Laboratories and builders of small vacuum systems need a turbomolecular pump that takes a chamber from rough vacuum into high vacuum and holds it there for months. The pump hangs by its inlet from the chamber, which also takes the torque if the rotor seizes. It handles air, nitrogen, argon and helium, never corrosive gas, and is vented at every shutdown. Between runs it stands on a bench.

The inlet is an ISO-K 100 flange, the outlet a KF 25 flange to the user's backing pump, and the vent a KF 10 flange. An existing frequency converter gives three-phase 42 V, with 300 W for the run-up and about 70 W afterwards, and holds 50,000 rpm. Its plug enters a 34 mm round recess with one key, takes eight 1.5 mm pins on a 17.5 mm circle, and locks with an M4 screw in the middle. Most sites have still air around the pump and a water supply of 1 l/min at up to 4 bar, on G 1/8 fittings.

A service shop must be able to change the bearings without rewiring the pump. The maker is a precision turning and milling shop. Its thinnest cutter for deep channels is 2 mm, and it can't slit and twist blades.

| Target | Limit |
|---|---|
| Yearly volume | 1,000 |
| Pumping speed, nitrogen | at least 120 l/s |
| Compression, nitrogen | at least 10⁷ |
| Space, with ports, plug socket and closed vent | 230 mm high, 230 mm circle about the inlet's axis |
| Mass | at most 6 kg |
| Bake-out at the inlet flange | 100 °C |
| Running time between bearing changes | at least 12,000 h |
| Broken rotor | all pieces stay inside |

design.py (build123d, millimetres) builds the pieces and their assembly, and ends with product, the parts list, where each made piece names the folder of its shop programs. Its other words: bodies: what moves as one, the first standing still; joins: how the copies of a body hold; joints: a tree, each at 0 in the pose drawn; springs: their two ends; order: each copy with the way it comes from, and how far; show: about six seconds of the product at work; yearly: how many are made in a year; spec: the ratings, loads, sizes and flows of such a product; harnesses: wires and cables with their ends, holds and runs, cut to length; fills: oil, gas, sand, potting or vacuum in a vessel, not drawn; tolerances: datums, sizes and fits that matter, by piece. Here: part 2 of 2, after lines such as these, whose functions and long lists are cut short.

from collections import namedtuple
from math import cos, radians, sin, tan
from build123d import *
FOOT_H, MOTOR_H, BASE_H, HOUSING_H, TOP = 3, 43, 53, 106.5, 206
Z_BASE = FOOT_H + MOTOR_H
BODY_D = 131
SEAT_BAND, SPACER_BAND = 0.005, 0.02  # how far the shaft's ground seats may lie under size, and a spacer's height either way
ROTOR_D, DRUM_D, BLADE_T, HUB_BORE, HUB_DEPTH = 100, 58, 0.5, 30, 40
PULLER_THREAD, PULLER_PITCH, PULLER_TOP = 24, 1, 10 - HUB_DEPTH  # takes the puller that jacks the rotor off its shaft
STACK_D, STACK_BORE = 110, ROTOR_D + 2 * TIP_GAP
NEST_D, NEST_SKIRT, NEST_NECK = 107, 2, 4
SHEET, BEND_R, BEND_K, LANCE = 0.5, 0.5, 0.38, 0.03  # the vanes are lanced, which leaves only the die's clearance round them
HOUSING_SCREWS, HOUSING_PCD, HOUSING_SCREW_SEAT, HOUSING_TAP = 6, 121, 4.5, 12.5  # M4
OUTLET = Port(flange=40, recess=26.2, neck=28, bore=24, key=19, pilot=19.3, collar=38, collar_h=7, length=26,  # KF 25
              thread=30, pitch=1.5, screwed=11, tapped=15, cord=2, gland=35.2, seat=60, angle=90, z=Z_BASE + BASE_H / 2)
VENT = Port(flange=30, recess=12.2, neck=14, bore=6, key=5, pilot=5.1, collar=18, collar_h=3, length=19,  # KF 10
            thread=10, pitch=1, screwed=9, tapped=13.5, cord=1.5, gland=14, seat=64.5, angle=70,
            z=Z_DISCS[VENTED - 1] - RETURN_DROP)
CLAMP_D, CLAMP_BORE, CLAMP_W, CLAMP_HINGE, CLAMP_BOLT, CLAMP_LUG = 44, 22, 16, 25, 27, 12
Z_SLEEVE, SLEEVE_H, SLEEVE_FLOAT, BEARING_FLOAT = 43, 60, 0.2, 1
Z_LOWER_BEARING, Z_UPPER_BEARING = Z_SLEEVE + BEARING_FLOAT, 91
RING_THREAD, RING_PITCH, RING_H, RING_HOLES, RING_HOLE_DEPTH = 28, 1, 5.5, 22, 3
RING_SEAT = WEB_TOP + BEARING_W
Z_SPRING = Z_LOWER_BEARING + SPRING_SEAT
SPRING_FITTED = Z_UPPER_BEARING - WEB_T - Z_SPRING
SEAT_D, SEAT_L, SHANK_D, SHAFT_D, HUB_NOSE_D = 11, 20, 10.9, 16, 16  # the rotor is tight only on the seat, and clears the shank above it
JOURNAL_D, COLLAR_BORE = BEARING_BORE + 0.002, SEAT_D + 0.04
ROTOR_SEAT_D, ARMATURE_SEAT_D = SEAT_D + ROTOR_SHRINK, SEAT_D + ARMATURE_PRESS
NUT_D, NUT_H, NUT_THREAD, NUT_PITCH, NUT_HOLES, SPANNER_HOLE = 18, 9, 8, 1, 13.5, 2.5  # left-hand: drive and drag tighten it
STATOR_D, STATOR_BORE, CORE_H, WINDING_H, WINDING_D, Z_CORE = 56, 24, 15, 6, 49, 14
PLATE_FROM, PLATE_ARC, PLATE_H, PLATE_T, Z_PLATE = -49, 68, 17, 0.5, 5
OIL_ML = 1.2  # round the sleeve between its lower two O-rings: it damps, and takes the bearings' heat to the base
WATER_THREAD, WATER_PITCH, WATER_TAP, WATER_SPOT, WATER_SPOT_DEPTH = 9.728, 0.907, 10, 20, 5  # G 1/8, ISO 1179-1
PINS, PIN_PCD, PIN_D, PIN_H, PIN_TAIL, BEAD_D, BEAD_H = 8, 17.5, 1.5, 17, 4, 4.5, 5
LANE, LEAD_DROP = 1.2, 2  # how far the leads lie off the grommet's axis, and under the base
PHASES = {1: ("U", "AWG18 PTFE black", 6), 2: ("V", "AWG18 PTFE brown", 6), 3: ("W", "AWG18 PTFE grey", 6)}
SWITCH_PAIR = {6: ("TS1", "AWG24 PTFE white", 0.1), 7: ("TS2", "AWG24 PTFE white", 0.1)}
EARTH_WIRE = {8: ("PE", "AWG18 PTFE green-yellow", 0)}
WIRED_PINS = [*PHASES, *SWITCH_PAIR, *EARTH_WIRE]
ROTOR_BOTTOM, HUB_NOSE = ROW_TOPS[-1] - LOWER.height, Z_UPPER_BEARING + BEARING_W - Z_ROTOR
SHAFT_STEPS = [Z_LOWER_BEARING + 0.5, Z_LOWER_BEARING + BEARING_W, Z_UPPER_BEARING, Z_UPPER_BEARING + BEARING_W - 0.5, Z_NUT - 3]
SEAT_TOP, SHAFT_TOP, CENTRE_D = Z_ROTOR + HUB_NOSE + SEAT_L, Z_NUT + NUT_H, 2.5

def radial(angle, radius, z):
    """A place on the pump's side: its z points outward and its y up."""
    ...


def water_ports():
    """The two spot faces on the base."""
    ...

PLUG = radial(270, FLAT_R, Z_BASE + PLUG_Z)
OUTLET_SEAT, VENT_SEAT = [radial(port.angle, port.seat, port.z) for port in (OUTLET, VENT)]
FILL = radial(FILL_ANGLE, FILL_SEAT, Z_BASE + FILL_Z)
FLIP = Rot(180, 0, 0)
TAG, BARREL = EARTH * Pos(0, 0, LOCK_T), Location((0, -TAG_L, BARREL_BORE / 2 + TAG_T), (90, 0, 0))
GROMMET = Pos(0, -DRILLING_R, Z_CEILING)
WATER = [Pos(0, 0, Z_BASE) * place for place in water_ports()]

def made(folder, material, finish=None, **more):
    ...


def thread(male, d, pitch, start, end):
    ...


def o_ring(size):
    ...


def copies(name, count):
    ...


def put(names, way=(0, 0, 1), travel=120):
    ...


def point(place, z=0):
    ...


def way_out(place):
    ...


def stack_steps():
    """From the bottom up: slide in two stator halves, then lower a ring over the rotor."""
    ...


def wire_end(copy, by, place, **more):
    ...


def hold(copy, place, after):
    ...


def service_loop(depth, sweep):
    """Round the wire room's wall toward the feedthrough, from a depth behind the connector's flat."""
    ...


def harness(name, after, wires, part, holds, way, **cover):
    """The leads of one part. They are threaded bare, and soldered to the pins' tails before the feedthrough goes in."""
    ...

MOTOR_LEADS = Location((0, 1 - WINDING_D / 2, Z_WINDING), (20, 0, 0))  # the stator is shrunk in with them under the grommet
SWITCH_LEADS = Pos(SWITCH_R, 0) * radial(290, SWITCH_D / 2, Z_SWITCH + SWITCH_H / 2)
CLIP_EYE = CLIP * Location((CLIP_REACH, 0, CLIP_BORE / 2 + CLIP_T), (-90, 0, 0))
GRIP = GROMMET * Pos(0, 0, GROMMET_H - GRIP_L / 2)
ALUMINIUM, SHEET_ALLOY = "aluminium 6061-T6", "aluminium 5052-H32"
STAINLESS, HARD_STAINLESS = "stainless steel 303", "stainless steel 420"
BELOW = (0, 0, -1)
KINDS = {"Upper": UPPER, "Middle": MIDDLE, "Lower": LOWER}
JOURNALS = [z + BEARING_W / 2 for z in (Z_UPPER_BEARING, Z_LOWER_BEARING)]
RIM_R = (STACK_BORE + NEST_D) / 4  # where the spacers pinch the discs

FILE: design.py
VENT_THREAD = [point(radial(VENT.angle, radius, VENT.z - TOP)) for radius in (VENT.seat, STACK_D / 2)]
OUTLET_THREAD = [point(radial(OUTLET.angle, OUTLET.seat, OUTLET.z - Z_BASE), z) for z in (0, -OUTLET.screwed)]
CLAMP = "KF 10/16 hinged clamp"
VACUUM_WALLS = ["Housing-1", "Base-1", "Motor housing-1", "Outlet stub-1", "Vent stub-1", "Vent blank-1", "Feedthrough disc-1"]
IN_THE_GAS = ["Rotor", "Rotor nut", "Shaft", "Top ring", "Upper stator half", "Middle stator half", "Lower stator half", "Upper spacer",
              "Middle spacer", "Lower spacer", "Spindle sleeve", "Lock ring", "Retainer", "Retainer screw",
              "Housing O-ring", "Outlet O-ring", "Vent O-ring", "Centring ring", "Centring O-ring",
              "Bearing inner ring", "Bearing outer ring", "Bearing carrier", "Guide pin", "Preload spring", "Shaft collar", "Sleeve O-ring",
              "Armature", "Motor stator", "Thermal switch", "Motor housing O-ring", "Feedthrough O-ring", "Ceramic bead", "Contact pin",
              "Grommet", "Lead clip", "Clip screw", "Lock washer", "Earth tag", "Earth screw", "Shrink sleeve"]
BEARING = "BEARING 6901 as spindle bearing 71901 C P4: 15 degree contact, ceramic balls, vacuum grease, 75000 rpm"
MOTOR = "frameless induction motor 56 x 27, 3-phase 42 V 70 W continuous, 300 W in the run-up, 50000 rpm, armature bore 11 H5, AWG18 PTFE leads"

product = {
    "name": "Turbomolecular pump, ISO-K 100",
    "yearly": 1000,
    "pieces": {
        "Base": made("base", ALUMINIUM, threads=[
            thread(False, OUTLET.thread, OUTLET.pitch, *OUTLET_THREAD),
            *[thread(False, WATER_THREAD, WATER_PITCH, point(place), point(place, -WATER_TAP)) for place in water_ports()]]),
        "Housing": made("housing", ALUMINIUM, threads=[thread(False, VENT.thread, VENT.pitch, *VENT_THREAD)]),
        "Motor housing": made("motor_housing", ALUMINIUM),
        "Rotor": made("rotor", "aluminium 2618",
                      threads=[thread(False, PULLER_THREAD, PULLER_PITCH, [0, 0, PULLER_TOP], [0, 0, -HUB_DEPTH])]),
        # Nut and shaft are cut left-hand, and listed without their hand
        "Rotor nut": made("rotor_nut", STAINLESS, threads=[thread(False, NUT_THREAD, NUT_PITCH, [0, 0, 0], [0, 0, NUT_H])]),
        "Upper stator half": made("upper_stator_half", SHEET_ALLOY),
        "Middle stator half": made("middle_stator_half", SHEET_ALLOY),
        "Lower stator half": made("lower_stator_half", SHEET_ALLOY),
        "Upper spacer": made("upper_spacer", ALUMINIUM),
        "Middle spacer": made("middle_spacer", ALUMINIUM),
        "Lower spacer": made("lower_spacer", ALUMINIUM),
        "Top ring": made("top_ring", ALUMINIUM),
        "Shaft": made("shaft", HARD_STAINLESS, threads=[thread(True, NUT_THREAD, NUT_PITCH, [0, 0, SHAFT_STEPS[4]], [0, 0, SHAFT_TOP])]),
        "Spindle sleeve": made("spindle_sleeve", HARD_STAINLESS, threads=[thread(False, RING_THREAD, RING_PITCH, [0, 0, RING_SEAT], [0, 0, SLEEVE_H])]),
        "Lock ring": made("lock_ring", STAINLESS, threads=[thread(True, RING_THREAD, RING_PITCH, [0, 0, 0], [0, 0, RING_H])]),
        "Bearing carrier": made("bearing_carrier", HARD_STAINLESS),
        "Preload spring": made("preload_spring", "stainless steel 304"),
        "Shaft collar": made("shaft_collar", STAINLESS),
        "Retainer": made("retainer", "stainless steel 304"),
        "Connector shell": made("connector_shell", "PBT-GF30 V0", "black plastic"),
        "Feedthrough disc": made("feedthrough_disc", "nickel alloy Kovar", "nickel"),
        "Ceramic bead": made("ceramic_bead", "ceramic Al2O3", "black ceramic"),  # brazed ceramic, not fused glass
        "Contact pin": made("contact_pin", "nickel alloy Kovar", "nickel"),
        "Outlet stub": made("outlet_stub", ALUMINIUM, threads=[thread(True, OUTLET.thread, OUTLET.pitch, [0, 0, 0], [0, 0, -OUTLET.screwed])]),
        "Vent stub": made("vent_stub", STAINLESS, threads=[thread(True, VENT.thread, VENT.pitch, [0, 0, 0], [0, 0, -VENT.screwed])]),
        "Rating plate": made("rating_plate", SHEET_ALLOY),
        # The two bearings stand back to back; balls and cage go with the outer ring
        **{name: {"bought": BEARING, "material": "stainless steel 440C", "finish": "steel"} for name in ("Bearing inner ring", "Bearing outer ring")},
        "Guide pin": {"bought": "slotted spring pin ISO 8752 2 x 5", "material": "stainless spring steel 301", "finish": "stainless steel"},
        "Motor stator": {"bought": MOTOR, "material": "electrical steel M270-35A", "finish": "copper", "grams": 260},
        "Armature": {"bought": MOTOR, "material": "electrical steel M270-35A", "finish": "steel", "grams": 55},
        "Thermal switch": {"bought": "bimetal thermostat 8 x 2.5, opens at 56 C, insulated, with two AWG24 PTFE leads", "finish": "steel", "grams": 1},
        "Sleeve O-ring": o_ring("31x3"), "Housing O-ring": o_ring("106x2.5"), "Motor housing O-ring": o_ring("63x2"),
        "Feedthrough O-ring": o_ring("27x2"), "Outlet O-ring": o_ring("30x2"), "Vent O-ring": o_ring("10x1.5"),
        "Centring O-ring": o_ring("15x5"),
        "Centring ring": {"bought": "KF 10 centring ring", "material": "stainless steel 304", "finish": "stainless steel"},
        "Vent blank": {"bought": "KF 10 blank flange", "material": "stainless steel 304", "finish": "stainless steel"},
        "Clamp lower jaw": {"bought": CLAMP, "material": "aluminium A380", "finish": "aluminium",
                            "threads": [thread(True, 5, 0.8, [CLAMP_BOLT, 5, 0], [CLAMP_BOLT, CLAMP_LUG + 13, 0])]},
        "Clamp upper jaw": {"bought": CLAMP, "material": "aluminium A380", "finish": "aluminium"},
        "Wing nut": {"bought": "DIN315 M5"},
        "Sealing washer": {"bought": "copper sealing washer DIN 7603 A 4 x 8 x 1", "material": "copper", "finish": "copper"},
        **{name: {"bought": size, "material": "stainless steel 304", "finish": "stainless steel"} for name, size in {
            "Housing screw": "ISO4762 M4x60", "Motor housing screw": "ISO4762 M5x45",
            "Connector screw": "ISO4762 M4x35", "Connector washer": "small washer ISO 7092 M4", "Fill screw": "ISO4762 M4x8"}.items()},
        **{name: {"bought": "vented button head screw M3 x 8", "material": "stainless steel 304", "finish": "stainless steel",
                  "threads": [thread(True, 3, 0.5, [0, 0, 0], [0, 0, -8])]} for name in ("Retainer screw", "Earth screw", "Clip screw")},
        "Earth tag": {"bought": "crimp ring terminal DIN 46234 3-1, uninsulated, tinned", "material": "copper", "finish": "tin"},
        "Lock washer": {"bought": "serrated lock washer DIN 6798 A 3.2", "material": "stainless spring steel 301", "finish": "stainless steel"},
        "Lead clip": {"bought": "P-clip 2.5 x 6 for M3", "material": "stainless steel 304", "finish": "stainless steel"},
        "Grommet": {"bought": "sleeved grommet for a hole of 8, bore 4.5, 23 long", "material": "rubber FKM", "finish": "black rubber"},
        "Shrink sleeve": {"bought": "heat-shrink tube 2.4 / 1.2, 7 long", "material": "PVDF", "finish": "white plastic"},
        "Foot": {"bought": "FOOT 10x3"},
    },
    "tolerances": {
        "Shaft": {"datums": [[JOURNAL_D / 2, 0, JOURNALS[0]], [SHAFT_D / 2 - 1, 0, Z_UPPER_BEARING]],
                  "features": [{"at": [d / 2, 0, z], "size": [-SEAT_BAND, 0]} for d, z in (
                      (ARMATURE_SEAT_D, Z_CORE), *[(JOURNAL_D, z) for z in JOURNALS], (ROTOR_SEAT_D, SEAT_TOP - SEAT_L / 2))]},
        "Rotor": {"features": [{"at": [SEAT_D / 2, 0, HUB_NOSE + SEAT_L / 2], "size": "H5"}]},
        **{f"{kind} spacer": {"datums": [[RIM_R, 0, 0], [NEST_D / 2, 0, -NEST_SKIRT / 2]],
                              "features": [{"at": [RIM_R, 0, stage.pitch - SHEET], "place": SPACER_BAND}]} for kind, stage in KINDS.items()}},
    # The sleeve floats on its O-rings, and the carrier slides in the sleeve as the shaft grows; both count as frame
    "bodies": {"frame": ["Base-1"],
               "rotor": ["Rotor-1", "Rotor nut-1", "Shaft-1", "Shaft collar-1", "Armature-1", *copies("Bearing inner ring", 2)]},
    # The rotor goes on warmed to 120 C and the armature cold, with the press bearing on the shaft's other end; the armature
    # clamps the collar. The motor stator is shrunk in, and "glue" on a thread is thread locker
    "joins": [["Rotor-1", "Shaft-1", "press"], ["Armature-1", "Shaft-1", "press"],
              *[[ring, "Shaft-1", "press"] for ring in copies("Bearing inner ring", 2)],
              ["Bearing outer ring-2", "Bearing carrier-1", "press"], ["Guide pin-1", "Spindle sleeve-1", "press"],
              ["Motor stator-1", "Motor housing-1", "press"], ["Thermal switch-1", "Base-1", "glue"],
              ["Lock ring-1", "Spindle sleeve-1", "glue"], ["Grommet-1", "Base-1", "press"],
              *[[screw, "Base-1", "glue"] for screw in copies("Retainer screw", 3) + copies("Connector screw", 2)],
              *[[bead, metal, "braze"] for bead, pin in zip(copies("Ceramic bead", PINS), copies("Contact pin", PINS))
                for metal in (pin, "Feedthrough disc-1")],
              *[[part, "Motor housing-1", "glue"] for part in ["Rating plate-1", *copies("Foot", 3)]]],
    # The frameless motor has no bearings of its own: the hinge is the spindle's two
    "joints": [{"name": "spin", "type": "hinge", "on": "frame", "moves": "rotor", "at": [0, 0, Z_UPPER_BEARING], "axis": [0, 0, -1]}],
    # The oil's room is pumped out through the fill drilling, and degassed oil is let in, so that it needs no bleed
    "fills": [{"in": "Base-1", "of": "vacuum pump oil", "litres": OIL_ML / 1000}],
    "springs": [{"copy": "Preload spring-1", "from": ["frame", [0, 0, Z_SPRING]], "to": ["frame", [0, 0, Z_SPRING + SPRING_FITTED]]}],
    # The three sets lie side by side in the grommet and in the loop. They are drawn through as the motor goes on, so that no slack
    # stays near the shaft. The pins' tails are tinned first, and the joints are washed free of flux before their sleeves are shrunk.
    # A PTFE sleeve keeps the switch's pair off the winding, the phases and the clip's edges
    "harnesses": [
        harness("Switch leads", "Thermal switch-1", SWITCH_PAIR,
                wire_end("Thermal switch-1", "lead", SWITCH_LEADS, row=list(SWITCH_LEADS.x_axis.direction), pitch=1.1),
                {"clip": hold("Lead clip-1", CLIP_EYE, "Clip screw-1"), "grommet": hold("Grommet-1", GRIP, "@motor")},
                [16, "clip", 41, point(GROMMET * Pos(LANE, -LANE), -LEAD_DROP), "grommet", 75, *service_loop(33, 270)], cover="white sleeve"),
        harness("Earth wire", "Earth screw-1", EARTH_WIRE, wire_end("Earth screw-1", "ring M3", TAG * BARREL, drawn="Earth tag-1"),
                {"grommet": hold("Grommet-1", GRIP, "@motor")},
                [37, point(GROMMET * Pos(-LANE, -LANE), -LEAD_DROP), "grommet", 78, *service_loop(35.5, 270)]),
        harness("Motor leads", "Motor housing O-ring-1", PHASES, wire_end("Motor stator-1", "lead", MOTOR_LEADS, row=[1, 0, 0], pitch=1.8),
                {"grommet": hold("Grommet-1", GRIP, "@motor")},
                [25, point(GROMMET * Pos(0, LANE), LEAD_DROP), "grommet", 92, *service_loop(38.5, 360)])],
    # The oil goes in before the fill screw. Before the stack is built, the rotor is balanced on its spindle by drilling the drum under
    # the first row and over the last. These have no step, and the clamp goes on jaw by jaw
    "order": [
        put("Base-1"),
        {"group": "spindle", "steps": [
            put("Spindle sleeve-1"), put("Guide pin-1", (1, 0, 0)), put(["Bearing inner ring-1", "Bearing outer ring-1"]), put("Lock ring-1"),
            put("Shaft-1", BELOW), put("Preload spring-1", BELOW),
            {"group": "lower bearing", "steps": [put("Bearing carrier-1"), put(["Bearing inner ring-2", "Bearing outer ring-2"], BELOW)]},
            put("@lower bearing", BELOW), put("Shaft collar-1", BELOW), put("Armature-1", BELOW),
            put("Sleeve O-ring-2"), put("Sleeve O-ring-3"), put("Sleeve O-ring-1", BELOW)]},
        put("@spindle"), put("Retainer-1"), put(copies("Retainer screw", 3)), put("Rotor-1"), put("Rotor nut-1"),
        *[put(name, BELOW) for name in ("Grommet-1", "Thermal switch-1", "Lead clip-1", copies("Lock washer", 2), "Clip screw-1",
                                        "Earth tag-1", "Earth screw-1", "Motor housing O-ring-1")],
        {"group": "motor", "steps": [put("Motor housing-1"), put("Motor stator-1")]},
        put("@motor", BELOW), put(copies("Motor housing screw", 3), BELOW),
        {"group": "feedthrough", "steps": [
            put("Feedthrough disc-1"), *[put(names, way_out(PLUG)) for names in (
                copies("Ceramic bead", PINS), copies("Contact pin", PINS), "Feedthrough O-ring-1")],
            put(copies("Shrink sleeve", len(WIRED_PINS)), way_out(PLUG * FLIP))]},
        *[put(names, way_out(PLUG)) for names in ("@feedthrough", "Connector shell-1", copies("Connector washer", 2), copies("Connector screw", 2))],
        *[put(name, way_out(OUTLET_SEAT)) for name in ("Outlet O-ring-1", "Outlet stub-1")],
        *[put(name, way_out(FILL)) for name in ("Sealing washer-1", "Fill screw-1")],
        put("Housing O-ring-1"), *stack_steps(), put("Housing-1"), put(copies("Housing screw", HOUSING_SCREWS), BELOW),
        *[put(name, way_out(VENT_SEAT)) for name in ("Vent O-ring-1", "Vent stub-1", "Centring ring-1", "Centring O-ring-1", "Vent blank-1")],
        {"put": ["Clamp lower jaw-1"], "path": [[0, 0, -12], [40 * v for v in way_out(VENT_SEAT)]]},
        put("Clamp upper jaw-1"), put("Wing nut-1"),
        put("Rating plate-1", way_out(radial(PLATE_FROM + PLATE_ARC / 2, 0, 0))), put(copies("Foot", 3), BELOW)],
    "show": [{"move": {"spin": 180}, "seconds": 2}, {"move": {"spin": 1440}, "seconds": 4, "steady": True}],
    "spec": {
        "mates": [["Housing-1", "ISO-K100 flange", [0, 0, TOP], [0, 0, 1]],
                  ["Outlet stub-1", "KF25 flange", point(OUTLET_SEAT, OUTLET.length), way_out(OUTLET_SEAT)],
                  ["Vent stub-1", "KF10 flange", point(VENT_SEAT, VENT.length), way_out(VENT_SEAT)],
                  *[["Base-1", "G1/8", point(place), way_out(place)] for place in WATER]],
        "vacuum": VACUUM_WALLS, "bake_c": 100, "meets": ["air", "N2", "Ar", "He"],
        "mbar": 1e-10,  # what the blades reach from 0.003 mbar; gas from a rubber inlet seal leaves about 1e-8
        "rpm": 50000, "volts": 42, "watts": 70,  # running; the converter, which holds the fuse, gives 300 W for the run-up
        "grams": 5000, "size": [BODY_D, None, TOP],
        "loads": [{"in": "Housing-1", "bar": 1}],  # the air presses from outside
        "wetted": [*VACUUM_WALLS, *[f"{name}-1" for name in IN_THE_GAS]],
        # Gas is at 1 bar only in roughing and venting; at speed the outlet is under 0.5 mbar
        "flows": [{"of": "air", "bar": 1, "in": [0, 0, TOP - 1], "out": point(OUTLET_SEAT, OUTLET.length - 4)},
                  {"of": "water", "bar": 4, "in": point(WATER[0], -2), "out": point(WATER[1], -2), "bore": 5}],
    },
}
